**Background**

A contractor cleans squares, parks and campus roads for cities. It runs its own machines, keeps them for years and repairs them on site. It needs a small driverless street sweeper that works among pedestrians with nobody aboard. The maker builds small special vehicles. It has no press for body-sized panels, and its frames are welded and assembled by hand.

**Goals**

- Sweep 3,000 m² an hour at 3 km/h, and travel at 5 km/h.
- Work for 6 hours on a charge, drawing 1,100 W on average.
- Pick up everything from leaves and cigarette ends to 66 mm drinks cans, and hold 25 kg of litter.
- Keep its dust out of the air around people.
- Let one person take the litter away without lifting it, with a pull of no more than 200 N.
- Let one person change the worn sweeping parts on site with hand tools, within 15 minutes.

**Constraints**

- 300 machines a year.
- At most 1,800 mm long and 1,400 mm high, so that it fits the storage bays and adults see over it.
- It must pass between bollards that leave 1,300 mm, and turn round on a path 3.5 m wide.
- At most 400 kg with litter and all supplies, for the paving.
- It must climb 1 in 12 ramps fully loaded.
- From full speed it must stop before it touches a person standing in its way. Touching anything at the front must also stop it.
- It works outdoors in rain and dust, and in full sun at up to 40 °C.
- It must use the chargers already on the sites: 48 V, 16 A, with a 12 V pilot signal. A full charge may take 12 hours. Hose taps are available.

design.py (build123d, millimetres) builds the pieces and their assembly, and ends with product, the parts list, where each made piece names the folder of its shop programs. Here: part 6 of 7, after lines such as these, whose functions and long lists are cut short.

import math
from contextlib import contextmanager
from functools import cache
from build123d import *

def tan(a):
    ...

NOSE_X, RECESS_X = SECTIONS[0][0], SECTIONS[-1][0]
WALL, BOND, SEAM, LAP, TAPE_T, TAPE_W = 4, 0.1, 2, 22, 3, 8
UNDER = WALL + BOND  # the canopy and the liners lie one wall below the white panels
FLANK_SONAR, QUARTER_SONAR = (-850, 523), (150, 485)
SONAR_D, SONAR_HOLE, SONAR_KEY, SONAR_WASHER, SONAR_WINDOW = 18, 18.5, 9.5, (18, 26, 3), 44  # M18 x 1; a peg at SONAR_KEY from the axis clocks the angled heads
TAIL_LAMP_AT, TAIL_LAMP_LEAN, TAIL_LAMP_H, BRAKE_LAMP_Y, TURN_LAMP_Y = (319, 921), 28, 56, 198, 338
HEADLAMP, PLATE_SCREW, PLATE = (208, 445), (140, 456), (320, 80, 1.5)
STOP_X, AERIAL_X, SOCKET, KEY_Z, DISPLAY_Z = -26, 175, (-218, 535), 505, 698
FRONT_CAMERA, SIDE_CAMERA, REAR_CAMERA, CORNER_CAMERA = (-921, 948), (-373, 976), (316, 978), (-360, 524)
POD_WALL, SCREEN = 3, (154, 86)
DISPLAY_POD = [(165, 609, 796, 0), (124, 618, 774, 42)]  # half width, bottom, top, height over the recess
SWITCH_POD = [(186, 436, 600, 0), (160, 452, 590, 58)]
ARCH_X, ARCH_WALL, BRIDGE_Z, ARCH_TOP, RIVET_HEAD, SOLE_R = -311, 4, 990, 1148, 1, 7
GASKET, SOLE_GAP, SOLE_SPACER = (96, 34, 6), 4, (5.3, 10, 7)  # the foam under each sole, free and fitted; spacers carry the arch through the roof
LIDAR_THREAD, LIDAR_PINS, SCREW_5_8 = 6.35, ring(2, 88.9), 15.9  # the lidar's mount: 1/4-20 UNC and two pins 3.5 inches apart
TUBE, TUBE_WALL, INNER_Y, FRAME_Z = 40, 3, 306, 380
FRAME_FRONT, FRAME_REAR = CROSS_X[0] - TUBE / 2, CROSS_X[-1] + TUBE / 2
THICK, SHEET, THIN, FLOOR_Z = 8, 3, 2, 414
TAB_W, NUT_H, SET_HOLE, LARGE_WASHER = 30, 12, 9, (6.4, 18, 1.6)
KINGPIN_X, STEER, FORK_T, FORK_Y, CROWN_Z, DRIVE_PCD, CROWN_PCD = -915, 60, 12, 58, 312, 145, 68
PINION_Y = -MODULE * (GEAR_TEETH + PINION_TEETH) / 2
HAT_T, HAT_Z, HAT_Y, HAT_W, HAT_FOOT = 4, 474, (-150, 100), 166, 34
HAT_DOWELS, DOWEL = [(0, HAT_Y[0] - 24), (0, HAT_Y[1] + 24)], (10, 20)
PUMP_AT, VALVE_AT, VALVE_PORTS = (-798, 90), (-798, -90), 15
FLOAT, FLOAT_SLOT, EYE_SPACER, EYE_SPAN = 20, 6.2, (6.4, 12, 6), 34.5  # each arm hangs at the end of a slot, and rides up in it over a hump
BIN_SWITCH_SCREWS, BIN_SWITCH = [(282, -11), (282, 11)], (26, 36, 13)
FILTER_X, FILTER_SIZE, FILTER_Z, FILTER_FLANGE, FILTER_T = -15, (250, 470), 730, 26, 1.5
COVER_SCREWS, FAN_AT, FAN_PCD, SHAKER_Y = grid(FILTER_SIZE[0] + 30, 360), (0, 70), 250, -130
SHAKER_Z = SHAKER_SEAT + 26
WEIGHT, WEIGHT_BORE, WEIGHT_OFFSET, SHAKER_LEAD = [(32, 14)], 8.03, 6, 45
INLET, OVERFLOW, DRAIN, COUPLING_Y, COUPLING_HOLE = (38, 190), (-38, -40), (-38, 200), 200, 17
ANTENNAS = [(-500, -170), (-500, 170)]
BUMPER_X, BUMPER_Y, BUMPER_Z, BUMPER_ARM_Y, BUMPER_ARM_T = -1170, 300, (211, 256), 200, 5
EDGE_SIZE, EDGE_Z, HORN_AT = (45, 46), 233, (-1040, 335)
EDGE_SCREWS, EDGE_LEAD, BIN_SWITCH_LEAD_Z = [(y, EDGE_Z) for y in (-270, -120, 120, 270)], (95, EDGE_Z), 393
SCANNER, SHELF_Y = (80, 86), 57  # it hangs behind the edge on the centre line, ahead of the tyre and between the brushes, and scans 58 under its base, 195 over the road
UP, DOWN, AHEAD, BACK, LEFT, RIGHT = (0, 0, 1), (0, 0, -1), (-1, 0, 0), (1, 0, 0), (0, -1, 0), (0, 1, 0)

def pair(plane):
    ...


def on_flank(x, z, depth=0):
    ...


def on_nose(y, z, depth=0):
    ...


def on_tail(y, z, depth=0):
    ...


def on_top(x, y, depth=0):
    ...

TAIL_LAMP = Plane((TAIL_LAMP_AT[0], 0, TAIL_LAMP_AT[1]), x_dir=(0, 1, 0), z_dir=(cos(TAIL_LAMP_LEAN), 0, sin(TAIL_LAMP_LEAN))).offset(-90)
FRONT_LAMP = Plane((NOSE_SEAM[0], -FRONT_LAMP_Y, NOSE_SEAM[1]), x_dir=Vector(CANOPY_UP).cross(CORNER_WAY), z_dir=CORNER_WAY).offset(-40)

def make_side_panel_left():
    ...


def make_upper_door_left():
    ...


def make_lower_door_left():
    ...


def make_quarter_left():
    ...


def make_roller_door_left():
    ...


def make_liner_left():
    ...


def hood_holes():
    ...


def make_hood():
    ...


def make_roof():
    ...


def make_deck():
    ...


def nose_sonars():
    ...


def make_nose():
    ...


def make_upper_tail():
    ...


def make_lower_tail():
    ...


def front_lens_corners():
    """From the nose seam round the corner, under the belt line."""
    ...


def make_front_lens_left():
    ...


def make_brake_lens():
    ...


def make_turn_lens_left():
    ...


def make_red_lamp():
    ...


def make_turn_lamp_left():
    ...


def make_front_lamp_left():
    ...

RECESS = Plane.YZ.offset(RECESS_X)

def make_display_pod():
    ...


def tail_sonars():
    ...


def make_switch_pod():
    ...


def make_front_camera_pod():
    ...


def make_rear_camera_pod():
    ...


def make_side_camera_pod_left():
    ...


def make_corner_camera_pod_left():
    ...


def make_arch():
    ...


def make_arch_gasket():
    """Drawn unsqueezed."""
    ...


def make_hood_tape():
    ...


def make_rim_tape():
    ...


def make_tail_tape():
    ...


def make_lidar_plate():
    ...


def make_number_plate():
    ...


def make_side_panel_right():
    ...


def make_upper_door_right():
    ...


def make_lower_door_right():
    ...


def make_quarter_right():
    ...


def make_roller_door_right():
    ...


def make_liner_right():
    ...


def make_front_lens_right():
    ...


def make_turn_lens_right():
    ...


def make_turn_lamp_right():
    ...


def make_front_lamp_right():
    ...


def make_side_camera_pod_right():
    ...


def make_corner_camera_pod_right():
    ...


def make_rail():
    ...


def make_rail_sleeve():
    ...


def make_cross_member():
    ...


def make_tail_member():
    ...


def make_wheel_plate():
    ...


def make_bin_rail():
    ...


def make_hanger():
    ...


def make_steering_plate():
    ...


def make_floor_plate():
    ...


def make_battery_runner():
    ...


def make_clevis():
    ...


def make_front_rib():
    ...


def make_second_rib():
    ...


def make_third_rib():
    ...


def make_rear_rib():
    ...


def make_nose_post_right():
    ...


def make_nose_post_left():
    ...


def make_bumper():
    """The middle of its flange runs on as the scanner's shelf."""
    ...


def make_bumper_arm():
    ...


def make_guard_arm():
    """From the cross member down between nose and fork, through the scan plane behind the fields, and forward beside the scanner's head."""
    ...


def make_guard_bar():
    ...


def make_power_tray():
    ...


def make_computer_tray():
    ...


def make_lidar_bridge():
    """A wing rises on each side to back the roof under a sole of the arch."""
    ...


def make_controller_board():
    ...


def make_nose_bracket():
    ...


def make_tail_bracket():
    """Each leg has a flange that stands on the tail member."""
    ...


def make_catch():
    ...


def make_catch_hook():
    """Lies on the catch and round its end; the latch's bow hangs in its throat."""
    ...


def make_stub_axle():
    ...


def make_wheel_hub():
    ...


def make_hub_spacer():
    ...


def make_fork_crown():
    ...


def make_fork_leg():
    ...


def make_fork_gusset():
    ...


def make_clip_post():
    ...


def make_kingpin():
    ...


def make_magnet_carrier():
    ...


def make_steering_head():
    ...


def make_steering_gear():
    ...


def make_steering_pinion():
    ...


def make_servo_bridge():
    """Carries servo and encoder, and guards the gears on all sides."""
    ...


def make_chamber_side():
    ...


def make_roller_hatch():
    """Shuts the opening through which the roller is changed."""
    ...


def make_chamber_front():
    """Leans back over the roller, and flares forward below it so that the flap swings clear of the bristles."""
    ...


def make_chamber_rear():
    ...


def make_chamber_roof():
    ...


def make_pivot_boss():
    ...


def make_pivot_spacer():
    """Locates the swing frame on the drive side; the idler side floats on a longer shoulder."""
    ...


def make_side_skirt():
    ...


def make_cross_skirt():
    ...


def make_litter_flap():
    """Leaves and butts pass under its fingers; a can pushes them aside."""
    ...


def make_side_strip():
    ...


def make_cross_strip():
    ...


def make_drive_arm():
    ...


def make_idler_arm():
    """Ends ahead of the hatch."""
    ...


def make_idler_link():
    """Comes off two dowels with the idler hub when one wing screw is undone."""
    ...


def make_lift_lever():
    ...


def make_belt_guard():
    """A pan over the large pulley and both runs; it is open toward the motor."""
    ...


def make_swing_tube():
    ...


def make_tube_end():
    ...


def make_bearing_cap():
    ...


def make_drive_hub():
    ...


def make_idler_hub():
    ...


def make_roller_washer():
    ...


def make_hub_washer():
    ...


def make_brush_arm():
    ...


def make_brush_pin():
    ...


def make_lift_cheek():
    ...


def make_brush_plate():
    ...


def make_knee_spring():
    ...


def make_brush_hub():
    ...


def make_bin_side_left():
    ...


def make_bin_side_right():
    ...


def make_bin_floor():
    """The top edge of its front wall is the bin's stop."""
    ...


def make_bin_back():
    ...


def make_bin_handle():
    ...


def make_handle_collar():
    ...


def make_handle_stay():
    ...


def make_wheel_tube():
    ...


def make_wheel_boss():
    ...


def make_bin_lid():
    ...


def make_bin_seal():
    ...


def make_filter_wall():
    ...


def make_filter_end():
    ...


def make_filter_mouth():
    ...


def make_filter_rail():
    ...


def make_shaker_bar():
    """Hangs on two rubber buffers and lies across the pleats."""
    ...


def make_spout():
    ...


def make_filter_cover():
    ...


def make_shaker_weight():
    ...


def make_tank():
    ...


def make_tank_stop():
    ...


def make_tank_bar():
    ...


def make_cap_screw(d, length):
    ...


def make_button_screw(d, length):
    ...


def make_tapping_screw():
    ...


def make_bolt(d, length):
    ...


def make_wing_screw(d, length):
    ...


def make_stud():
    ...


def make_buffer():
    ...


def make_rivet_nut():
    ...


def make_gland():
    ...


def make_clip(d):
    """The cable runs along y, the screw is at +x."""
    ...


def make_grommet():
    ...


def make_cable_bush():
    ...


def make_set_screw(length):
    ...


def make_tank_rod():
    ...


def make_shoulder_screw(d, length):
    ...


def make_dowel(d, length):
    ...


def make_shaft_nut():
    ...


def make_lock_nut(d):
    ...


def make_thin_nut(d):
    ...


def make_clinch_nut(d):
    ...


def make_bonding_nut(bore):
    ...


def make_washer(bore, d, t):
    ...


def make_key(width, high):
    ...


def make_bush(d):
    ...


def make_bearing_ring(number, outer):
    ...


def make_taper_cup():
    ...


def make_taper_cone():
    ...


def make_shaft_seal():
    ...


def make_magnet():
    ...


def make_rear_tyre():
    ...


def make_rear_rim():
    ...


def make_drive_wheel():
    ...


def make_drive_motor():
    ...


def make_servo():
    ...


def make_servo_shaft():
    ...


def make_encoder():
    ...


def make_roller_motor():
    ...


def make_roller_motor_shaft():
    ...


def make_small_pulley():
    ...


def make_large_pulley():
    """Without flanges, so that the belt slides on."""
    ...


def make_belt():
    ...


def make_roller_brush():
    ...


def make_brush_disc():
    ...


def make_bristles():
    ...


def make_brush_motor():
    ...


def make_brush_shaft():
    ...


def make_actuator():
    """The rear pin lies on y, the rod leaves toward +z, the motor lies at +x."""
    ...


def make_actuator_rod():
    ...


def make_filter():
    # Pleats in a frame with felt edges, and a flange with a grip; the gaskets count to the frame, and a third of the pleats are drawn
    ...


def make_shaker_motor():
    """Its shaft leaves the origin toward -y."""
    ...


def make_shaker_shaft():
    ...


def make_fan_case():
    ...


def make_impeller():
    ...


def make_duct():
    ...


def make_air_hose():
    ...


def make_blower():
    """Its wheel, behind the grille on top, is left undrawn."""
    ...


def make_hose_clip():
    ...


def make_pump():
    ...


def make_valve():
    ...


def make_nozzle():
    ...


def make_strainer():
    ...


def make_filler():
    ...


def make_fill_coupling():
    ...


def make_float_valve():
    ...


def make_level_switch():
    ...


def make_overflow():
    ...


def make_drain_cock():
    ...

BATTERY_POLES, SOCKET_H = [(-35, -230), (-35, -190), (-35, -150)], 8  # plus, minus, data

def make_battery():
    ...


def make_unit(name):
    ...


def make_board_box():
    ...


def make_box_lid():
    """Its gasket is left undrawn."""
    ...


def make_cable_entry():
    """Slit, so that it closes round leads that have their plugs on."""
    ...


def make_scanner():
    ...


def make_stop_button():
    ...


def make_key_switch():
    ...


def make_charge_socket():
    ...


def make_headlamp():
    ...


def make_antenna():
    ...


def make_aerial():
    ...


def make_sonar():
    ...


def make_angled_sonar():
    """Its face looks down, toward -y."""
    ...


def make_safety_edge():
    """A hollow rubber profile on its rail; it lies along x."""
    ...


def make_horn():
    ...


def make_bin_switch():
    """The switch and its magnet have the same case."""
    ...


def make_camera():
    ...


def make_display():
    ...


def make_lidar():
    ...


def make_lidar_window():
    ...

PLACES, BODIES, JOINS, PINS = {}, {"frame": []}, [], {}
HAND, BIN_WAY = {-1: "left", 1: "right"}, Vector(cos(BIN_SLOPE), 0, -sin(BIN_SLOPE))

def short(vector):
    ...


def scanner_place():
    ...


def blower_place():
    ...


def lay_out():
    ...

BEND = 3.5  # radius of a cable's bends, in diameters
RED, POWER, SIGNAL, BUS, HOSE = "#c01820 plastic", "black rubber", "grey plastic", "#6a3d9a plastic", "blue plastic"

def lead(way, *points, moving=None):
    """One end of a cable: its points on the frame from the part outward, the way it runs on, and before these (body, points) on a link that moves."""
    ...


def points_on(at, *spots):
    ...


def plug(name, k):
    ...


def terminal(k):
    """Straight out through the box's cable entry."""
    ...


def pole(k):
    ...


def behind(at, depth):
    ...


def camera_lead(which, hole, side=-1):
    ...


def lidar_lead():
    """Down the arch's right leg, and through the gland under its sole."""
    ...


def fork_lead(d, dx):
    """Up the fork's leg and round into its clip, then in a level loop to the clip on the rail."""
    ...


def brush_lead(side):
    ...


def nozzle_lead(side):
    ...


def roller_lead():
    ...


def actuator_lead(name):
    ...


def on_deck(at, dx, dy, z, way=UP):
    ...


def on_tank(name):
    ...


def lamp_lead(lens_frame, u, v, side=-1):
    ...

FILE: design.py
def harness():
    """Each cable and hose by name: diameter, finish, its two ends."""
    servo, fan = Vector(KINGPIN_X, PINION_Y, HAT_Z + HAT_T), Vector(FILTER_X + FAN_AT[0], FAN_AT[1], FILTER_Z + SHEET)
    outlet, level, (a, b, c, d) = on_tank("Strainer"), on_tank("Level switch"), map(Vector, front_lens_corners())
    front_lamp = (a + d) * 0.35 + (b + c) * 0.15
    sonars = [*nose_sonars(), *pair(on_flank(*FLANK_SONAR)), *pair(on_flank(*QUARTER_SONAR)), *[at.offset(BOND) for at in tail_sonars()]]
    runs = {
        "battery plus": (9, RED, pole(0), plug("Fuse box", 5)),
        "battery minus": (9, POWER, pole(1), plug("Fuse box", 6)),
        "battery data": (5, BUS, pole(2), plug("Computer", 12)),
        "charge fuse": (8, POWER, plug("Fuse box", 7), plug("Charge relay", 0)),
        "charger": (9, POWER, plug("Charge relay", 1), behind(on_tail(SOCKET[0], SOCKET[1] - 4), 26)),
        "charge pilot": (4, SIGNAL, plug("Charge relay", 2), behind(on_tail(SOCKET[0] + 7, SOCKET[1] + 3), 26)),
        "charge interlock": (4, RED, plug("Safety relay", 4), behind(on_tail(SOCKET[0], SOCKET[1] + 6), 26)),
        "contactor in": (8, RED, plug("Fuse box", 4), plug("Contactor", 0)),
        "contactor link": (8, RED, plug("Contactor", 1), plug("Second contactor", 0)),
        "contactor out": (8, RED, plug("Second contactor", 1), plug("Fuse box", 9)),
        "precharge": (5, RED, plug("Second contactor", 3), plug("Precharge unit", 0)),
        "traction supply": (9, POWER, plug("Fuse box", 0), plug("Traction driver", 0)),
        "steering supply": (7, POWER, plug("Fuse box", 1), plug("Steering driver", 3)),
        "roller supply": (8, POWER, plug("Fuse box", 2), plug("Roller driver", 0)),
        "24 V converter": (10, POWER, plug("Fuse box", 3), plug("Converter 24 V", 0)),
        "12 V converter": (7, POWER, plug("Fuse box", 8), plug("Converter 12 V", 0)),
        "auxiliary supply": (10, POWER, plug("Converter 24 V", 1), plug("Auxiliary driver", 5)),
        "computer supply": (6, POWER, plug("Converter 12 V", 4), plug("Computer", 0)),
        "controller supply": (5, POWER, plug("Converter 12 V", 1), terminal(13)),
        "relay supply": (4, POWER, plug("Converter 12 V", 2), plug("Safety relay", 0)),
        "sonar supply": (4, POWER, plug("Converter 12 V", 3), plug("Sonar interface", 0)),
        "blower": (4, POWER, plug("Converter 12 V", 6), lead(AHEAD, *points_on(blower_place(), (-39 - SOCKET_H, 0, 60)))),
        "drive motor": (9, POWER, plug("Traction driver", 1), fork_lead(9, 12)),
        "drive brake and encoder": (6, SIGNAL, plug("Traction driver", 2), fork_lead(6, -12)),
        "servo": (7, POWER, plug("Steering driver", 0), lead(BACK, servo + Vector(30, 0, 150))),
        "servo encoder": (5, SIGNAL, plug("Steering driver", 1), lead(UP, servo + Vector(0, 0, 192))),
        "steering encoder": (4, SIGNAL, plug("Steering driver", 2), lead(UP, (KINGPIN_X, 0, HAT_Z + HAT_T + 26))),
        "roller motor": (8, POWER, plug("Roller driver", 1), roller_lead()),
        "roller lift": (6, POWER, plug("Auxiliary driver", 4), actuator_lead("roller lift")),
        "fan": (6, POWER, plug("Auxiliary driver", 7), lead(UP, fan + Vector(0, 0, 160))),
        "shaker": (6, POWER, plug("Auxiliary driver", 8), lead(UP, *points_on(Pos(FILTER_X, SHAKER_Y, SHAKER_Z), (18, 0, 0), (SHAKER_LEAD, 0, 0), (SHAKER_LEAD, 0, 60)))),
        "pump": (4, POWER, terminal(12), on_deck(PUMP_AT, 0, -60, 23, LEFT)),
        "valve": (4, POWER, terminal(4), on_deck(VALVE_AT, 0, 12, 58)),
        "horn": (4, POWER, terminal(3), lead(UP, (HORN_AT[0], -BUMPER_ARM_Y - BUMPER_ARM_T - 20, HORN_AT[1] + 35))),
        "level switch": (4, SIGNAL, terminal(6), lead(level.z_dir, level.offset(14).origin)),
        "red lamp": (4, POWER, terminal(11), lamp_lead(TAIL_LAMP, 60, 0)),
        "bus to board": (5, BUS, plug("Computer", 1), terminal(14)),
        "bus to sonars": (5, BUS, terminal(5), plug("Sonar interface", 1)),
        "bus to traction": (5, BUS, plug("Sonar interface", 12), plug("Traction driver", 3)),
        "bus to steering": (5, BUS, plug("Traction driver", 4), plug("Steering driver", 4)),
        "bus to roller": (5, BUS, plug("Steering driver", 5), plug("Roller driver", 2)),
        "bus to auxiliary": (5, BUS, plug("Roller driver", 3), plug("Auxiliary driver", 6)),
        "stop button": (5, RED, plug("Safety relay", 3), behind(on_top(STOP_X, 0, UNDER), 40)),
        "key switch": (4, RED, plug("Converter 12 V", 5), behind(Plane(RECESS.location * Pos(0, KEY_Z, SWITCH_POD[1][3])), 36)),
        "contactor coil": (5, RED, plug("Safety relay", 5), plug("Contactor", 2)),
        "precharge coil": (5, RED, plug("Safety relay", 6), plug("Precharge unit", 1)),
        "second coil": (5, RED, plug("Precharge unit", 2), plug("Second contactor", 2)),
        "torque off": (5, RED, plug("Safety relay", 7), plug("Traction driver", 5)),
        "bin switch": (4, RED, plug("Safety relay", 8), lead(AHEAD, (BIN_SWITCH_SCREWS[0][0] - BIN_SWITCH[0] / 2, 0, BIN_SWITCH_LEAD_Z))),
        "safety edge": (4, RED, plug("Safety relay", 9), lead(BACK, (BUMPER_X, *EDGE_LEAD))),
        "scanner": (5, RED, plug("Safety relay", 10), lead(BACK, *points_on(scanner_place(), (SCANNER[0] / 2 + SOCKET_H, 20, 20)))),
        "enable": (4, SIGNAL, terminal(7), plug("Safety relay", 1)),
        "stop state": (4, SIGNAL, terminal(15), plug("Safety relay", 2)),
        "router": (5, SIGNAL, plug("Computer", 11), plug("Router", 0)),
        "navigation": (5, SIGNAL, plug("Computer", 6), plug("Navigation unit", 1)),
        "lidar": (5, SIGNAL, plug("Computer", 10), lidar_lead()),
        "display": (5, SIGNAL, plug("Computer", 7), lead(AHEAD, (RECESS_X + DISPLAY_POD[1][3] - POD_WALL - BOND - 18, 0, DISPLAY_Z))),
        "aerial": (3, SIGNAL, plug("Router", 1), behind(on_top(AERIAL_X, 0), 14)),
        "front camera": (3, SIGNAL, plug("Computer", 3), camera_lead("front", hood_holes()[0][0])),
        "rear camera": (3, SIGNAL, plug("Computer", 8), camera_lead("rear", on_tail(0, REAR_CAMERA[1]))),
        "fill hose": (12, HOSE, lead(AHEAD, (FRAME_REAR - TUBE - 18, COUPLING_Y, FRAME_Z + TUBE / 2)), lead(RIGHT, *points_on(on_tank("Float valve").location, (0, 28, 18)))),
        "suction hose": (10, HOSE, lead(outlet.z_dir, outlet.offset(14).origin), on_deck(PUMP_AT, 11, 42, 64)),
        "pressure hose": (8, HOSE, on_deck(PUMP_AT, -11, 42, 64), on_deck(VALVE_AT, 0, -12, 38))}
    runs |= {f"sonar {k + 1}": (3, SIGNAL, plug("Sonar interface", k + 2), behind(at, 22)) for k, at in enumerate(sonars)}
    for k, (side, hand) in enumerate(HAND.items()):
        runs |= {
            f"{hand} brush": (6, POWER, plug("Auxiliary driver", 2 * k), brush_lead(side)),
            f"{hand} lift": (6, POWER, plug("Auxiliary driver", 2 * k + 1), actuator_lead(f"{hand} lift")),
            f"{hand} hose": (8, HOSE, on_deck(VALVE_AT, VALVE_PORTS * side, -12, 38), nozzle_lead(side)),
            f"{hand} antenna": (3, SIGNAL, plug("Navigation unit", 2 * k), lead(DOWN, (*ANTENNAS[k], BRIDGE_Z - 14))),
            f"{hand} side camera": (3, SIGNAL, plug("Computer", 2 + 3 * k), camera_lead("side", on_flank(*SIDE_CAMERA), side)),
            f"{hand} corner camera": (3, SIGNAL, plug("Computer", 4 + 5 * k), camera_lead("corner", on_tail(*CORNER_CAMERA), side)),
            f"{hand} front turn lamp": (4, POWER, terminal(8 * k), lamp_lead(FRONT_LAMP, front_lamp.X, front_lamp.Y, side)),
            f"{hand} rear turn lamp": (4, POWER, terminal(8 * k + 1), lamp_lead(TAIL_LAMP, -BRAKE_LAMP_Y - 40, 0, side)),
            f"{hand} headlamp": (4, POWER, terminal(8 * k + 2), behind(on_nose(side * HEADLAMP[0], HEADLAMP[1]), 18))}
    return runs


def rounded(body, points, d):
    """The ends of the straights along points, with their directions; each corner is left to a bend."""
    ways = [(b - a).normalized() for a, b in zip(points, points[1:])]
    marks = [(points[0], ways[0])]
    for corner, before, after in zip(points[1:], ways, ways[1:]):
        setback = max(BEND * d * tan(before.get_angle(after) / 2), d)
        marks += [(corner - before * setback, before), (corner + after * setback, after)]
    return [[body, short(point), short(way)] for point, way in marks + [(points[-1], ways[-1])]]


def cable(d, finish, start, end, corners):
    """The first and the last corner are brought in line with the leads."""
    in_line = lambda corner, points, way, _: points[-1] + way * way.dot(Vector(corner) - points[-1])
    through = rounded("frame", [*start[0], in_line(corners[0], *start), *map(Vector, corners[1:-1]), in_line(corners[-1], *end), *end[0][::-1]], d)
    return {"d": d, "finish": finish, "through": through + (rounded(end[2][0], end[2][1][::-1], d) if end[2] else [])}


# The corners of each run. The runs are tied to ribs, trays and each other, and sleeved where they pass steel; ties and sleeves are left undrawn
ROUTES = {
    "battery plus": [(-457, -230, 760), (-457, -140, 760), (-315, -140, 760), (-315, -140, 690), (-315, -210, 690)],
    "battery minus": [(-457, -190, 710), (-240, -190, 710), (-240, -120, 710), (-240, -120, 780), (-240, -230, 780), (-240, -230, 700), (-315, -230, 700)],
    "battery data": [(-457, -150, 780), (-457, 350, 780), (-405, 350, 780), (-405, 350, 890), (-405, 190, 890)],
    "charge fuse": [(-315, -250, 700), (-250, -250, 700), (-250, -250, 770), (-250, 235, 770), (-250, 235, 710), (-335, 235, 710)],
    "charger": [(-335, 215, 700), (-335, 270, 700), (120, 270, 700), (120, -218, 700), (120, -218, 531)],
    "charge pilot": [(-335, 195, 690), (-335, 270, 690), (135, 270, 690), (135, -211, 690), (135, -211, 538)],
    "charge interlock": [(-255, -71, 890), (-150, -71, 890), (-150, -71, 750), (-150, -218, 750), (150, -218, 750), (150, -218, 541)],
    "contactor in": [(-355, -290, 700), (-420, -290, 700), (-420, -290, 770), (-420, -80, 770), (-420, -80, 680), (-335, -80, 680)],
    "contactor link": [(-335, -100, 680), (-335, -160, 680), (-335, -160, 770), (-270, -160, 770), (-270, 30, 770), (-270, 30, 680), (-335, 30, 680)],
    "contactor out": [(-335, 10, 680), (-250, 10, 680), (-250, -50, 680), (-315, -50, 680), (-315, -290, 680)],
    "precharge": [(-335, -30, 680), (-335, 130, 680)],
    "traction supply": [(-355, -210, 690), (-570, -210, 690), (-570, -350, 690), (-570, -350, 850), (-570, -255, 850), (-764, -255, 850)],
    "steering supply": [(-355, -230, 680), (-355, -130, 680), (-880, -130, 680), (-880, -130, 820), (-739, -130, 820), (-739, -65, 820)],
    "roller supply": [(-350, -250, 690), (-350, -350, 690), (-350, -350, 800), (-350, 60, 800), (-350, 60, 870), (-760, 60, 870)],
    "24 V converter": [(-355, -270, 690), (-540, -270, 690), (-540, -350, 690), (-540, -350, 840), (-540, 0, 840), (-622, 0, 840)],
    "12 V converter": [(-315, -270, 690), (-315, -220, 690), (-260, -220, 690), (-260, -220, 770), (-260, 350, 770), (-540, 350, 770), (-540, 350, 830), (-540, 180, 830), (-644, 180, 830)],
    "auxiliary supply": [(-622, 20, 840), (-739, 20, 840), (-739, 188, 840)],
    "computer supply": [(-600, 180, 820), (-600, 90, 820), (-600, 90, 890), (-485, 90, 890)],
    "controller supply": [(-644, 200, 880), (-440, 200, 880), (-440, 10, 880), (-440, 10, 803)],
    "relay supply": [(-644, 220, 890), (-410, 220, 890), (-410, -71, 890), (-282, -71, 890)],
    "sonar supply": [(-644, 240, 810), (-644, 270, 810), (-310, 270, 810), (-310, -214, 810), (-310, -214, 850), (-282, -214, 850)],
    "blower": [(-600, 220, 820), (-530, 220, 820), (-530, -230, 820), (-530, -230, 850), (-530, -287, 850)],
    "drive motor": [(-764, -235, 850), (-764, -170, 850), (-850, -170, 850), (-850, -170, 690), (-850, 291, 690), (-979, 291, 690)],
    "drive brake and encoder": [(-764, -215, 840), (-700, -215, 840), (-700, -215, 750), (-700, 350, 750), (-830, 350, 750), (-830, 350, 450), (-830, 293, 450), (-964, 293, 450)],
    "servo": [(-790, -60, 830), (-790, -230, 830), (-850, -230, 830), (-850, -230, 630), (-850, -100, 630)],
    "servo encoder": [(-790, -40, 820), (-910, -40, 820), (-910, -100, 820)],
    "steering encoder": [(-790, -20, 820), (-790, -60, 820), (-850, -60, 820), (-850, -60, 710), (-850, 0, 710), (-910, 0, 710)],
    "roller motor": [(-760, 80, 910), (-850, 80, 910), (-850, -280, 910), (-850, -280, 520), (-730, -280, 520)],
    "roller lift": [(-790, 270, 820), (-730, 270, 820), (-730, 370, 820), (-730, 370, 520), (-730, 280, 520)],
    "fan": [(-740, 230, 870), (-180, 230, 870), (-180, 230, 930), (-180, 70, 930), (-10, 70, 930)],
    "shaker": [(-739, 248, 850), (-530, 248, 850), (-530, -130, 850), (30, -130, 850)],
    "pump": [(-450, 30, 803), (-570, 30, 803), (-570, 30, 750), (-570, 0, 750), (-540, 0, 750), (-540, 0, 680), (-770, 0, 680), (-770, 0, 451), (-798, 0, 451)],
    "valve": [(-450, -280, 803), (-560, -280, 803), (-560, -78, 803), (-870, -78, 803), (-870, -78, 510), (-798, -78, 510)],
    "horn": [(-460, -270, 800), (-490, -270, 800), (-490, -270, 830), (-820, -270, 830), (-820, -340, 830), (-820, -340, 430), (-820, -220, 430), (-1040, -220, 430)],
    "level switch": [(-430, -370, 803), (-570, -370, 803), (-570, -370, 479), (-630, -370, 479)],
    "red lamp": [(-460, 20, 800), (-490, 20, 800), (-490, 20, 830), (90, 20, 830), (90, 60, 830)],
    "bus to board": [(-485, 110, 890), (-430, 110, 890), (-430, 30, 890), (-430, 30, 803)],
    "bus to sonars": [(-440, -280, 803), (-440, -280, 850), (-440, -194, 850), (-282, -194, 850)],
    "bus to traction": [(-228, -174, 880), (-228, -240, 880), (-550, -240, 880), (-550, -195, 880), (-550, -195, 840), (-764, -195, 840)],
    "bus to steering": [(-764, -175, 840), (-700, -175, 840), (-700, -45, 840), (-739, -45, 840)],
    "bus to roller": [(-740, -20, 820), (-690, -20, 820), (-690, 100, 820), (-760, 100, 820)],
    "bus to auxiliary": [(-764, 120, 820), (-700, 120, 820), (-700, 208, 820), (-739, 208, 820)],
    "stop button": [(-282, -11, 910), (-282, 40, 910), (-37, 40, 910), (-37, 0, 910)],
    "key switch": [(-600, 200, 820), (-600, 280, 820), (-210, 280, 820), (-210, 0, 820), (250, 0, 820), (250, 0, 505)],
    "contactor coil": [(-255, -51, 890), (-390, -51, 890), (-390, -51, 810), (-390, -350, 810), (-390, -350, 770), (-390, -120, 770), (-390, -120, 690), (-335, -120, 690)],
    "precharge coil": [(-255, -31, 890), (-160, -31, 890), (-160, -31, 750), (-160, 110, 750), (-290, 110, 750), (-290, 110, 710), (-335, 110, 710)],
    "second coil": [(-335, 90, 690), (-370, 90, 690), (-370, -10, 690), (-335, -10, 690)],
    "torque off": [(-255, -11, 900), (-255, -155, 900), (-255, -155, 850), (-764, -155, 850)],
    "bin switch": [(-228, -71, 880), (-160, -71, 880), (-160, -71, 740), (150, -71, 740), (150, -71, 393), (150, 0, 393)],
    "safety edge": [(-228, -51, 910), (-490, -51, 910), (-490, -51, 810), (-870, -51, 810), (-870, -51, 490), (-870, 95, 490), (-1040, 95, 490), (-1040, 95, 425), (-1078, 95, 385), (-1078, 95, EDGE_Z)],
    "scanner": [(-228, -31, 880), (-228, 10, 880), (-450, 10, 880), (-450, 10, 810), (-870, 10, 810), (-870, 10, 510), (-1040, 10, 510), (-1040, 10, 430), (-1078, -54, 385), (-1078, -54, 300), (-1057, -20, 265), (-1057, -20, 233)],
    "enable": [(-420, -270, 803), (-380, -270, 803), (-380, -51, 803), (-380, -51, 880), (-282, -51, 880)],
    "stop state": [(-420, -30, 803), (-420, -30, 880), (-282, -31, 880)],
    "router": [(-405, 170, 890), (-255, 170, 890), (-255, 215, 890)],
    "navigation": [(-485, 210, 970), (-485, 92, 970), (-255, 92, 970)],
    "lidar": [(-405, 150, 960), (-311, 150, 960), (-311, 193, 960)],
    "display": [(-405, 90, 890), (-405, 0, 890), (260, 0, 890), (260, 0, 698)],
    "aerial": [(-255, 235, 840), (167, 235, 840), (167, 235, 981), (167, 0, 981)],
    "front camera": [(-485, 150, 890), (-862, 150, 890), (-862, 150, 918), (-862, 0, 918)],
    "rear camera": [(-405, 110, 900), (-405, 0, 900), (212, 0, 898)],
    "fill hose": [(120, 200, 400), (120, 110, 400), (120, 110, 680), (120, 270, 680), (-630, 270, 680)],
    "suction hose": [(-870, 190, 450), (-870, 270, 450), (-790, 270, 450), (-790, 270, 540), (-790, 130, 540)],
    "pressure hose": [(-810, 130, 560), (-880, 130, 560), (-880, -30, 560), (-800, -30, 560), (-800, -100, 560)],
    "sonar 1": [(-282, -174, 850), (-570, -174, 850), (-570, -174, 760), (-570, -120, 760), (-951, -120, 760), (-951, -147, 760), (-951, -147, 476)],
    "sonar 2": [(-282, -154, 840), (-530, -154, 840), (-530, 146, 840), (-570, 146, 840), (-570, 146, 760), (-871, 146, 760), (-871, 146, 448)],
    "sonar 3": [(-282, -134, 840), (-520, -134, 840), (-520, -90, 840), (-520, -90, 810), (-874, -90, 810), (-874, -90, 486), (-874, -206, 486)],
    "sonar 4": [(-250, -210, 860), (-250, -110, 860), (-570, -110, 860), (-570, -110, 760), (-950, -110, 760), (-950, -110, 500), (-950, 260, 500)],
    "sonar 5": [(-255, -194, 860), (-520, -194, 860), (-520, -194, 810), (-520, -370, 810), (-846, -370, 810), (-846, -370, 519)],
    "sonar 6": [(-250, -170, 840), (-300, -170, 840), (-300, -170, 800), (-300, 280, 800), (-820, 280, 800), (-820, 370, 800), (-850, 370, 800), (-850, 370, 520)],
    "sonar 7": [(-255, -154, 850), (-160, -154, 850), (-160, -261, 850), (-160, -261, 475), (136, -261, 475)],
    "sonar 8": [(-255, -134, 840), (-210, -134, 840), (-210, -134, 800), (-210, 360, 800), (145, 360, 800), (145, 360, 482)],
    "sonar 9": [(-228, -214, 840), (-160, -214, 840), (-160, -214, 740), (260, -214, 740), (260, -130, 740), (260, -130, 530)],
    "sonar 10": [(-228, -194, 840), (-160, -194, 840), (-160, -194, 740), (150, -194, 740), (150, 130, 740), (150, 130, 530)],
    "left brush": [(-790, 190, 830), (-860, 190, 830), (-860, 190, 690), (-860, -200, 690), (-860, -200, 440), (-860, -270, 440), (-740, -270, 440)],
    "left lift": [(-789, 208, 840), (-789, -382, 840), (-717, -382, 840)],
    "left hose": [(-810, -100, 510), (-810, -280, 510), (-740, -280, 510)],
    "left antenna": [(-255, 72, 960), (-255, -170, 960), (-500, -170, 960)],
    "left side camera": [(-485, 130, 880), (-450, 130, 880), (-450, -212, 880), (-378, -212, 877)],
    "left corner camera": [(-485, 170, 900), (-485, 20, 900), (-485, 20, 860), (287, 20, 860), (287, -334, 860), (287, -334, 523)],
    "left front turn lamp": [(-490, -270, 800), (-530, -270, 800), (-530, -240, 800), (-530, -240, 830), (-850, -240, 830), (-850, -240, 520)],
    "left rear turn lamp": [(-480, -270, 803), (-480, -270, 840), (-480, -226, 840), (221, -226, 840), (221, -226, 868)],
    "left headlamp": [(-470, -270, 803), (-470, -270, 860), (-470, -208, 860), (-860, -208, 860), (-860, -208, 445)],
    "right brush": [(-790, 230, 830), (-850, 230, 830), (-850, 320, 830), (-850, 320, 440), (-850, 270, 440), (-740, 270, 440)],
    "right lift": [(-789, 248, 820), (-789, 382, 820), (-717, 382, 820)],
    "right hose": [(-780, -100, 510), (-780, 120, 510), (-850, 120, 510), (-850, 280, 510), (-740, 280, 510)],
    "right antenna": [(-255, 112, 960), (-500, 112, 960), (-500, 170, 960)],
    "right side camera": [(-485, 190, 900), (-410, 190, 900), (-410, 234, 900), (-377, 234, 895)],
    "right corner camera": [(-405, 130, 880), (-360, 130, 880), (-360, 130, 830), (258, 130, 830), (258, 313, 830), (258, 313, 522)],
    "right front turn lamp": [(-490, -50, 803), (-850, -50, 803), (-850, -50, 720), (-850, 310, 720), (-981, 310, 720), (-981, 310, 577)],
    "right rear turn lamp": [(-480, -50, 803), (-480, -50, 836), (-480, 20, 836), (162, 20, 836), (162, 219, 836)],
    "right headlamp": [(-470, -40, 803), (-870, -40, 803), (-870, -40, 490), (-1010, -40, 490), (-1010, -40, 445), (-1010, 208, 445)]}

if __name__ == "__main__":
    lay_out()
    assembly = Compound(children=[
        *[at * make_rail() for at in PLACES["Rail"]],  # Rail
        *[at * make_cross_member() for at in PLACES["Cross member"]],  # Cross member
        PLACES["Tail member"][0] * make_tail_member(),  # Tail member-1
        *[at * make_rail_sleeve() for at in PLACES["Rail sleeve"]],  # Rail sleeve
        *[at * make_clip_post() for at in PLACES["Clip post"]],  # Clip post
        PLACES["Floor plate"][0] * make_floor_plate(),  # Floor plate-1
        *[at * make_battery_runner() for at in PLACES["Battery runner"]],  # Battery runner
        *[at * make_clinch_nut(6) for at in PLACES["Clinch nut M6"]],  # Clinch nut M6
        PLACES["Steering plate"][0] * make_steering_plate(),  # Steering plate-1
        *[at * make_tank_stop() for at in PLACES["Tank stop"]],  # Tank stop
        PLACES["Bin lid"][0] * make_bin_lid(),  # Bin lid-1
        *[at * make_wheel_plate() for at in PLACES["Wheel plate"]],  # Wheel plate
        *[at * make_bin_rail() for at in PLACES["Bin rail"]],  # Bin rail
        *[at * make_hanger() for at in PLACES["Hanger"]],  # Hanger
        *[at * make_brush_pin() for at in PLACES["Brush pin"]],  # Brush pin
        PLACES["Nose post left"][0] * make_nose_post_left(),  # Nose post left-1
        *[at * make_bumper_arm() for at in PLACES["Bumper arm"]],  # Bumper arm
        *[at * make_guard_arm() for at in PLACES["Guard arm"]],  # Guard arm
        *[at * make_filter_wall() for at in PLACES["Filter wall"]],  # Filter wall
        *[at * make_filter_rail() for at in PLACES["Filter rail"]],  # Filter rail
        PLACES["Nose post right"][0] * make_nose_post_right(),  # Nose post right-1
        PLACES["Filter mouth"][0] * make_filter_mouth(),  # Filter mouth-1
        PLACES["Filter end"][0] * make_filter_end(),  # Filter end-1
        *[at * make_spout() for at in PLACES["Spout"]],  # Spout
        PLACES["Guard bar"][0] * make_guard_bar(),  # Guard bar-1
        PLACES["Bumper"][0] * make_bumper(),  # Bumper-1
        *[at * make_clinch_nut(4) for at in PLACES["Clinch nut M4"]],  # Clinch nut M4
        PLACES["Front rib"][0] * make_front_rib(),  # Front rib-1
        PLACES["Second rib"][0] * make_second_rib(),  # Second rib-1
        PLACES["Third rib"][0] * make_third_rib(),  # Third rib-1
        PLACES["Rear rib"][0] * make_rear_rib(),  # Rear rib-1
        *[at * make_clinch_nut(5) for at in PLACES["Clinch nut M5"]],  # Clinch nut M5
        PLACES["Tail bracket"][0] * make_tail_bracket(),  # Tail bracket-1
        PLACES["Catch"][0] * make_catch(),  # Catch-1
        PLACES["Catch hook"][0] * make_catch_hook(),  # Catch hook-1
        *[at * make_clevis() for at in PLACES["Clevis"]],  # Clevis
        PLACES["Bin seal"][0] * make_bin_seal(),  # Bin seal-1
        *[at * make_clip(9) for at in PLACES["Clip 9"]],  # Clip 9
        *[at * make_clip(6) for at in PLACES["Clip 6"]],  # Clip 6
        *[at * make_cap_screw(5, 8) for at in PLACES["Cap screw M5x8"]],  # Cap screw M5x8
        PLACES["Safety edge"][0] * make_safety_edge(),  # Safety edge-1
        PLACES["Scanner"][0] * make_scanner(),  # Scanner-1
        *[at * make_cap_screw(4, 8) for at in PLACES["Cap screw M4x8"]],  # Cap screw M4x8
        PLACES["Horn"][0] * make_horn(),  # Horn-1
        *[at * make_lock_nut(8) for at in PLACES["Lock nut M8"]],  # Lock nut M8
        PLACES["Fill coupling"][0] * make_fill_coupling(),  # Fill coupling-1
        PLACES["Panel nut M16"][0] * make_thin_nut(16),  # Panel nut M16-1
        PLACES["Cable bush"][0] * make_cable_bush(),  # Cable bush-1
        PLACES["Bin switch"][0] * make_bin_switch(),  # Bin switch-1
        *[at * make_button_screw(4, 14) for at in PLACES["Button screw M4x14"]],  # Button screw M4x14
        PLACES["Steering head"][0] * make_steering_head(),  # Steering head-1
        *[at * make_taper_cup() for at in PLACES["Taper cup"]],  # Taper cup
        *[at * make_taper_cone() for at in PLACES["Taper cone"]],  # Taper cone
        *[at * make_shaft_seal() for at in PLACES["Shaft seal"]],  # Shaft seal
        *[at * make_bolt(8, 20) for at in PLACES["Bolt M8x20"]],  # Bolt M8x20
        PLACES["Fork crown"][0] * make_fork_crown(),  # Fork crown-1
        PLACES["Fork leg"][0] * make_fork_leg(),  # Fork leg-1
        *[at * make_fork_gusset() for at in PLACES["Fork gusset"]],  # Fork gusset
        PLACES["Kingpin"][0] * make_kingpin(),  # Kingpin-1
        PLACES["Drive motor"][0] * make_drive_motor(),  # Drive motor-1
        PLACES["Drive wheel"][0] * make_drive_wheel(),  # Drive wheel-1
        PLACES["Key 8x7x20"][0] * make_key(8, 7),  # Key 8x7x20-1
        PLACES["Steering gear"][0] * make_steering_gear(),  # Steering gear-1
        *[at * make_shaft_nut() for at in PLACES["Shaft nut"]],  # Shaft nut
        PLACES["Magnet carrier"][0] * make_magnet_carrier(),  # Magnet carrier-1
        PLACES["Magnet"][0] * make_magnet(),  # Magnet-1
        *[at * make_dowel(*DOWEL) for at in PLACES["Dowel 10x20"]],  # Dowel 10x20
        PLACES["Servo bridge"][0] * make_servo_bridge(),  # Servo bridge-1
        PLACES["Servo"][0] * make_servo(),  # Servo-1
        PLACES["Servo shaft"][0] * make_servo_shaft(),  # Servo shaft-1
        *[at * make_cap_screw(5, 12) for at in PLACES["Cap screw M5x12"]],  # Cap screw M5x12
        PLACES["Steering pinion"][0] * make_steering_pinion(),  # Steering pinion-1
        *[at * make_hub_washer() for at in PLACES["Hub washer"]],  # Hub washer
        *[at * make_bolt(6, 16) for at in PLACES["Bolt M6x16"]],  # Bolt M6x16
        PLACES["Encoder"][0] * make_encoder(),  # Encoder-1
        *[at * make_cap_screw(6, 12) for at in PLACES["Cap screw M6x12"]],  # Cap screw M6x12
        PLACES["Filter cover"][0] * make_filter_cover(),  # Filter cover-1
        *[at * make_gland() for at in PLACES["Gland"]],  # Gland
        *[at * make_thin_nut(12) for at in PLACES["Panel nut M12"]],  # Panel nut M12
        PLACES["Shaker bar"][0] * make_shaker_bar(),  # Shaker bar-1
        *[at * make_stud() for at in PLACES["Stud M4x10"]],  # Stud M4x10
        PLACES["Shaker motor"][0] * make_shaker_motor(),  # Shaker motor-1
        PLACES["Shaker shaft"][0] * make_shaker_shaft(),  # Shaker shaft-1
        PLACES["Shaker weight"][0] * make_shaker_weight(),  # Shaker weight-1
        PLACES["Set screw M4x16"][0] * make_set_screw(16),  # Set screw M4x16-1
        *[at * make_lock_nut(4) for at in PLACES["Lock nut M4"]],  # Lock nut M4
        *[at * make_buffer() for at in PLACES["Rubber buffer"]],  # Rubber buffer
        *[at * make_cap_screw(4, 5) for at in PLACES["Cap screw M4x5"]],  # Cap screw M4x5
        *[at * make_cap_screw(4, 6) for at in PLACES["Cap screw M4x6"]],  # Cap screw M4x6
        *[at * make_grommet() for at in PLACES["Grommet"]],  # Grommet
        *[at * make_cap_screw(6, 10) for at in PLACES["Cap screw M6x10"]],  # Cap screw M6x10
        PLACES["Duct"][0] * make_duct(),  # Duct-1
        *[at * make_hose_clip() for at in PLACES["Hose clip"]],  # Hose clip
        PLACES["Fan case"][0] * make_fan_case(),  # Fan case-1
        PLACES["Impeller"][0] * make_impeller(),  # Impeller-1
        PLACES["Pump"][0] * make_pump(),  # Pump-1
        PLACES["Valve"][0] * make_valve(),  # Valve-1
        PLACES["Tank"][0] * make_tank(),  # Tank-1
        PLACES["Filler"][0] * make_filler(),  # Filler-1
        PLACES["Float valve"][0] * make_float_valve(),  # Float valve-1
        PLACES["Strainer"][0] * make_strainer(),  # Strainer-1
        PLACES["Level switch"][0] * make_level_switch(),  # Level switch-1
        PLACES["Overflow"][0] * make_overflow(),  # Overflow-1
        PLACES["Drain cock"][0] * make_drain_cock(),  # Drain cock-1
        PLACES["Tank bar"][0] * make_tank_bar(),  # Tank bar-1
        *[at * make_tank_rod() for at in PLACES["Tank rod"]],  # Tank rod
        *[at * make_actuator() for at in PLACES["Actuator"]],  # Actuator
        *[at * make_actuator_rod() for at in PLACES["Actuator rod"]],  # Actuator rod
        *[at * make_washer(6.4, 12, 1.6) for at in PLACES["Washer M6"]],  # Washer M6
        *[at * make_shoulder_screw(6, 30) for at in PLACES["Shoulder screw 6x30"]],  # Shoulder screw 6x30
        *[at * make_washer(5.3, 10, 1) for at in PLACES["Washer M5"]],  # Washer M5
        *[at * make_lock_nut(5) for at in PLACES["Lock nut M5"]],  # Lock nut M5
        PLACES["Chamber roof"][0] * make_chamber_roof(),  # Chamber roof-1
        *[at * make_chamber_side() for at in PLACES["Chamber side"]],  # Chamber side
        PLACES["Chamber front"][0] * make_chamber_front(),  # Chamber front-1
        PLACES["Chamber rear"][0] * make_chamber_rear(),  # Chamber rear-1
        *[at * make_pivot_boss() for at in PLACES["Pivot boss"]],  # Pivot boss
        PLACES["Litter flap"][0] * make_litter_flap(),  # Litter flap-1
        *[at * make_cross_strip() for at in PLACES["Cross strip"]],  # Cross strip
        *[at * make_button_screw(4, 10) for at in PLACES["Button screw M4x10"]],  # Button screw M4x10
        PLACES["Cross skirt"][0] * make_cross_skirt(),  # Cross skirt-1
        PLACES["Roller brush"][0] * make_roller_brush(),  # Roller brush-1
        *[at * make_roller_hatch() for at in PLACES["Roller hatch"]],  # Roller hatch
        *[at * make_side_skirt() for at in PLACES["Side skirt"]],  # Side skirt
        *[at * make_side_strip() for at in PLACES["Side strip"]],  # Side strip
        *[at * make_button_screw(6, 8) for at in PLACES["Button screw M6x8"]],  # Button screw M6x8
        *[at * make_wing_screw(6, 10) for at in PLACES["Wing screw M6x10"]],  # Wing screw M6x10
        PLACES["Drive arm"][0] * make_drive_arm(),  # Drive arm-1
        PLACES["Swing tube"][0] * make_swing_tube(),  # Swing tube-1
        PLACES["Tube end"][0] * make_tube_end(),  # Tube end-1
        *[at * make_lift_lever() for at in PLACES["Lift lever"]],  # Lift lever
        *[at * make_bush(12) for at in PLACES["Bush"]],  # Bush
        *[at * make_bearing_cap() for at in PLACES["Bearing cap"]],  # Bearing cap
        *[at * make_bearing_ring(6204, True) for at in PLACES["Bearing 6204 outer"]],  # Bearing 6204 outer
        *[at * make_bearing_ring(6204, False) for at in PLACES["Bearing 6204 inner"]],  # Bearing 6204 inner
        PLACES["Drive hub"][0] * make_drive_hub(),  # Drive hub-1
        PLACES["Key 6x6x20"][0] * make_key(6, 6),  # Key 6x6x20-1
        PLACES["Roller motor"][0] * make_roller_motor(),  # Roller motor-1
        PLACES["Roller motor shaft"][0] * make_roller_motor_shaft(),  # Roller motor shaft-1
        PLACES["Large pulley"][0] * make_large_pulley(),  # Large pulley-1
        PLACES["Small pulley"][0] * make_small_pulley(),  # Small pulley-1
        PLACES["Belt"][0] * make_belt(),  # Belt-1
        PLACES["Set screw M4x5"][0] * make_set_screw(5),  # Set screw M4x5-1
        *[at * make_roller_washer() for at in PLACES["Roller washer"]],  # Roller washer
        PLACES["Belt guard"][0] * make_belt_guard(),  # Belt guard-1
        PLACES["Pivot spacer"][0] * make_pivot_spacer(),  # Pivot spacer-1
        *[at * make_shoulder_screw(12, 20) for at in PLACES["Shoulder screw 12x20"]],  # Shoulder screw 12x20
        PLACES["Idler arm"][0] * make_idler_arm(),  # Idler arm-1
        *[at * make_shoulder_screw(12, 30) for at in PLACES["Shoulder screw 12x30"]],  # Shoulder screw 12x30
        *[at * make_bolt(8, 16) for at in PLACES["Bolt M8x16"]],  # Bolt M8x16
        *[at * make_bolt(8, 60) for at in PLACES["Bolt M8x60"]],  # Bolt M8x60
        *[at * make_washer(*EYE_SPACER) for at in PLACES["Eye spacer"]],  # Eye spacer
        *[at * make_shoulder_screw(6, 40) for at in PLACES["Shoulder screw 6x40"]],  # Shoulder screw 6x40
        PLACES["Idler link"][0] * make_idler_link(),  # Idler link-1
        PLACES["Idler hub"][0] * make_idler_hub(),  # Idler hub-1
        PLACES["Wing screw M8x16"][0] * make_wing_screw(8, 16),  # Wing screw M8x16-1
        *[at * make_stub_axle() for at in PLACES["Stub axle"]],  # Stub axle
        *[at * make_wheel_hub() for at in PLACES["Wheel hub"]],  # Wheel hub
        *[at * make_bearing_ring(6205, True) for at in PLACES["Bearing 6205 outer"]],  # Bearing 6205 outer
        *[at * make_bearing_ring(6205, False) for at in PLACES["Bearing 6205 inner"]],  # Bearing 6205 inner
        *[at * make_hub_spacer() for at in PLACES["Hub spacer"]],  # Hub spacer
        *[at * make_washer(21, 34, 3) for at in PLACES["Small washer M20"]],  # Small washer M20
        *[at * make_rear_rim() for at in PLACES["Rear rim"]],  # Rear rim
        *[at * make_rear_tyre() for at in PLACES["Rear tyre"]],  # Rear tyre
        *[at * make_brush_arm() for at in PLACES["Brush arm"]],  # Brush arm
        *[at * make_lift_cheek() for at in PLACES["Lift cheek"]],  # Lift cheek
        *[at * make_bush(20) for at in PLACES["Bush 20"]],  # Bush 20
        *[at * make_brush_plate() for at in PLACES["Brush plate"]],  # Brush plate
        *[at * make_knee_spring() for at in PLACES["Knee spring"]],  # Knee spring
        *[at * make_thin_nut(10) for at in PLACES["Thin nut M10"]],  # Thin nut M10
        *[at * make_brush_motor() for at in PLACES["Brush motor"]],  # Brush motor
        *[at * make_brush_shaft() for at in PLACES["Brush shaft"]],  # Brush shaft
        *[at * make_cap_screw(6, 16) for at in PLACES["Cap screw M6x16"]],  # Cap screw M6x16
        *[at * make_nozzle() for at in PLACES["Nozzle"]],  # Nozzle
        *[at * make_brush_hub() for at in PLACES["Brush hub"]],  # Brush hub
        *[at * make_brush_disc() for at in PLACES["Brush disc"]],  # Brush disc
        *[at * make_bristles() for at in PLACES["Bristles"]],  # Bristles
        PLACES["Power tray"][0] * make_power_tray(),  # Power tray-1
        PLACES["Air hose"][0] * make_air_hose(),  # Air hose-1
        PLACES["Computer tray"][0] * make_computer_tray(),  # Computer tray-1
        PLACES["Blower"][0] * make_blower(),  # Blower-1
        PLACES["Traction driver"][0] * make_unit("Traction driver"),  # Traction driver-1
        PLACES["Steering driver"][0] * make_unit("Steering driver"),  # Steering driver-1
        PLACES["Roller driver"][0] * make_unit("Roller driver"),  # Roller driver-1
        PLACES["Auxiliary driver"][0] * make_unit("Auxiliary driver"),  # Auxiliary driver-1
        PLACES["Fuse box"][0] * make_unit("Fuse box"),  # Fuse box-1
        PLACES["Contactor"][0] * make_unit("Contactor"),  # Contactor-1
        PLACES["Second contactor"][0] * make_unit("Second contactor"),  # Second contactor-1
        PLACES["Precharge unit"][0] * make_unit("Precharge unit"),  # Precharge unit-1
        PLACES["Charge relay"][0] * make_unit("Charge relay"),  # Charge relay-1
        PLACES["Converter 24 V"][0] * make_unit("Converter 24 V"),  # Converter 24 V-1
        PLACES["Converter 12 V"][0] * make_unit("Converter 12 V"),  # Converter 12 V-1
        PLACES["Computer"][0] * make_unit("Computer"),  # Computer-1
        PLACES["Router"][0] * make_unit("Router"),  # Router-1
        PLACES["Navigation unit"][0] * make_unit("Navigation unit"),  # Navigation unit-1
        PLACES["Safety relay"][0] * make_unit("Safety relay"),  # Safety relay-1
        PLACES["Sonar interface"][0] * make_unit("Sonar interface"),  # Sonar interface-1
        PLACES["Board box"][0] * make_board_box(),  # Board box-1
        PLACES["Controller board"][0] * make_controller_board(),  # Controller board-1
        *[at * make_cap_screw(3, 6) for at in PLACES["Cap screw M3x6"]],  # Cap screw M3x6
        *[at * make_cable_entry() for at in PLACES["Cable entry"]],  # Cable entry
        PLACES["Box lid"][0] * make_box_lid(),  # Box lid-1
        *[at * make_cap_screw(4, 14) for at in PLACES["Cap screw M4x14"]],  # Cap screw M4x14
        PLACES["Nose bracket"][0] * make_nose_bracket(),  # Nose bracket-1
        PLACES["Roof"][0] * make_roof(),  # Roof-1
        *[at * make_bonding_nut(6) for at in PLACES["Bonding nut"]],  # Bonding nut
        PLACES["Hood tape"][0] * make_hood_tape(),  # Hood tape-1
        PLACES["Stop button"][0] * make_stop_button(),  # Stop button-1
        *[at * make_thin_nut(22) for at in PLACES["Panel nut M22"]],  # Panel nut M22
        PLACES["Side camera pod left"][0] * make_side_camera_pod_left(),  # Side camera pod left-1
        *[at * make_camera() for at in PLACES["Camera"]],  # Camera
        *[at * make_tapping_screw() for at in PLACES["Tapping screw"]],  # Tapping screw
        PLACES["Side camera pod right"][0] * make_side_camera_pod_right(),  # Side camera pod right-1
        *[at * make_arch_gasket() for at in PLACES["Arch gasket"]],  # Arch gasket
        PLACES["Arch"][0] * make_arch(),  # Arch-1
        *[at * make_rivet_nut() for at in PLACES["Rivet nut"]],  # Rivet nut
        *[at * make_washer(*SOLE_SPACER) for at in PLACES["Sole spacer"]],  # Sole spacer
        PLACES["Lidar bridge"][0] * make_lidar_bridge(),  # Lidar bridge-1
        *[at * make_antenna() for at in PLACES["Antenna"]],  # Antenna
        *[at * make_cap_screw(5, 25) for at in PLACES["Cap screw M5x25"]],  # Cap screw M5x25
        *[at * make_cap_screw(5, 10) for at in PLACES["Cap screw M5x10"]],  # Cap screw M5x10
        *[at * make_washer(*LARGE_WASHER) for at in PLACES["Large washer M6"]],  # Large washer M6
        PLACES["Lidar plate"][0] * make_lidar_plate(),  # Lidar plate-1
        *[at * make_dowel(4, 12) for at in PLACES["Dowel"]],  # Dowel
        PLACES["Lidar"][0] * make_lidar(),  # Lidar-1
        PLACES["Lidar window"][0] * make_lidar_window(),  # Lidar window-1
        PLACES["Lidar screw"][0] * make_cap_screw(LIDAR_THREAD, SCREW_5_8),  # Lidar screw-1
        *[at * make_button_screw(5, 25) for at in PLACES["Button screw M5x25"]],  # Button screw M5x25
        PLACES["Liner left"][0] * make_liner_left(),  # Liner left-1
        PLACES["Side panel left"][0] * make_side_panel_left(),  # Side panel left-1
        *[at * make_sonar() for at in PLACES["Sonar"]],  # Sonar
        *[at * make_washer(*SONAR_WASHER) for at in PLACES["Rubber washer"]],  # Rubber washer
        *[at * make_thin_nut(18) for at in PLACES["Panel nut M18"]],  # Panel nut M18
        PLACES["Liner right"][0] * make_liner_right(),  # Liner right-1
        PLACES["Side panel right"][0] * make_side_panel_right(),  # Side panel right-1
        PLACES["Deck"][0] * make_deck(),  # Deck-1
        *[at * make_bonding_nut(SET_HOLE) for at in PLACES["Bonding spacer"]],  # Bonding spacer
        PLACES["Tail tape"][0] * make_tail_tape(),  # Tail tape-1
        PLACES["Aerial"][0] * make_aerial(),  # Aerial-1
        *[at * make_button_screw(6, 25) for at in PLACES["Button screw M6x25"]],  # Button screw M6x25
        PLACES["Nose"][0] * make_nose(),  # Nose-1
        *[at * make_angled_sonar() for at in PLACES["Angled sonar"]],  # Angled sonar
        *[at * make_headlamp() for at in PLACES["Headlamp"]],  # Headlamp
        PLACES["Front lamp left"][0] * make_front_lamp_left(),  # Front lamp left-1
        PLACES["Front lens left"][0] * make_front_lens_left(),  # Front lens left-1
        PLACES["Front lamp right"][0] * make_front_lamp_right(),  # Front lamp right-1
        PLACES["Front lens right"][0] * make_front_lens_right(),  # Front lens right-1
        PLACES["Number plate"][0] * make_number_plate(),  # Number plate-1
        *[at * make_button_screw(6, 12) for at in PLACES["Button screw M6x12"]],  # Button screw M6x12
        PLACES["Upper tail"][0] * make_upper_tail(),  # Upper tail-1
        PLACES["Red lamp"][0] * make_red_lamp(),  # Red lamp-1
        PLACES["Turn lamp left"][0] * make_turn_lamp_left(),  # Turn lamp left-1
        PLACES["Turn lamp right"][0] * make_turn_lamp_right(),  # Turn lamp right-1
        PLACES["Brake lens"][0] * make_brake_lens(),  # Brake lens-1
        PLACES["Turn lens left"][0] * make_turn_lens_left(),  # Turn lens left-1
        PLACES["Turn lens right"][0] * make_turn_lens_right(),  # Turn lens right-1
        PLACES["Rear camera pod"][0] * make_rear_camera_pod(),  # Rear camera pod-1
        PLACES["Display pod"][0] * make_display_pod(),  # Display pod-1
        PLACES["Display"][0] * make_display(),  # Display-1
        PLACES["Lower tail"][0] * make_lower_tail(),  # Lower tail-1
        PLACES["Charge socket"][0] * make_charge_socket(),  # Charge socket-1
        PLACES["Corner camera pod left"][0] * make_corner_camera_pod_left(),  # Corner camera pod left-1
        PLACES["Corner camera pod right"][0] * make_corner_camera_pod_right(),  # Corner camera pod right-1
        PLACES["Switch pod"][0] * make_switch_pod(),  # Switch pod-1
        PLACES["Key switch"][0] * make_key_switch(),  # Key switch-1
        *[at * make_button_screw(5, 10) for at in PLACES["Button screw M5x10"]],  # Button screw M5x10
        PLACES["Battery"][0] * make_battery(),  # Battery-1
        PLACES["Filter"][0] * make_filter(),  # Filter-1
        PLACES["Quarter left"][0] * make_quarter_left(),  # Quarter left-1
        *[at * make_button_screw(6, 16) for at in PLACES["Button screw M6x16"]],  # Button screw M6x16
        PLACES["Roller door left"][0] * make_roller_door_left(),  # Roller door left-1
        PLACES["Lower door left"][0] * make_lower_door_left(),  # Lower door left-1
        PLACES["Upper door left"][0] * make_upper_door_left(),  # Upper door left-1
        PLACES["Quarter right"][0] * make_quarter_right(),  # Quarter right-1
        PLACES["Roller door right"][0] * make_roller_door_right(),  # Roller door right-1
        PLACES["Lower door right"][0] * make_lower_door_right(),  # Lower door right-1
        PLACES["Upper door right"][0] * make_upper_door_right(),  # Upper door right-1
        PLACES["Hood"][0] * make_hood(),  # Hood-1
        PLACES["Rim tape"][0] * make_rim_tape(),  # Rim tape-1
        PLACES["Front camera pod"][0] * make_front_camera_pod(),  # Front camera pod-1
        PLACES["Bin floor"][0] * make_bin_floor(),  # Bin floor-1
        PLACES["Bin side left"][0] * make_bin_side_left(),  # Bin side left-1
        PLACES["Bin side right"][0] * make_bin_side_right(),  # Bin side right-1
        PLACES["Wheel tube"][0] * make_wheel_tube(),  # Wheel tube-1
        *[at * make_handle_stay() for at in PLACES["Handle stay"]],  # Handle stay
        PLACES["Bin back"][0] * make_bin_back(),  # Bin back-1
        *[at * make_handle_collar() for at in PLACES["Handle collar"]],  # Handle collar
        PLACES["Bin handle"][0] * make_bin_handle(),  # Bin handle-1
        *[at * make_wheel_boss() for at in PLACES["Wheel boss"]],  # Wheel boss
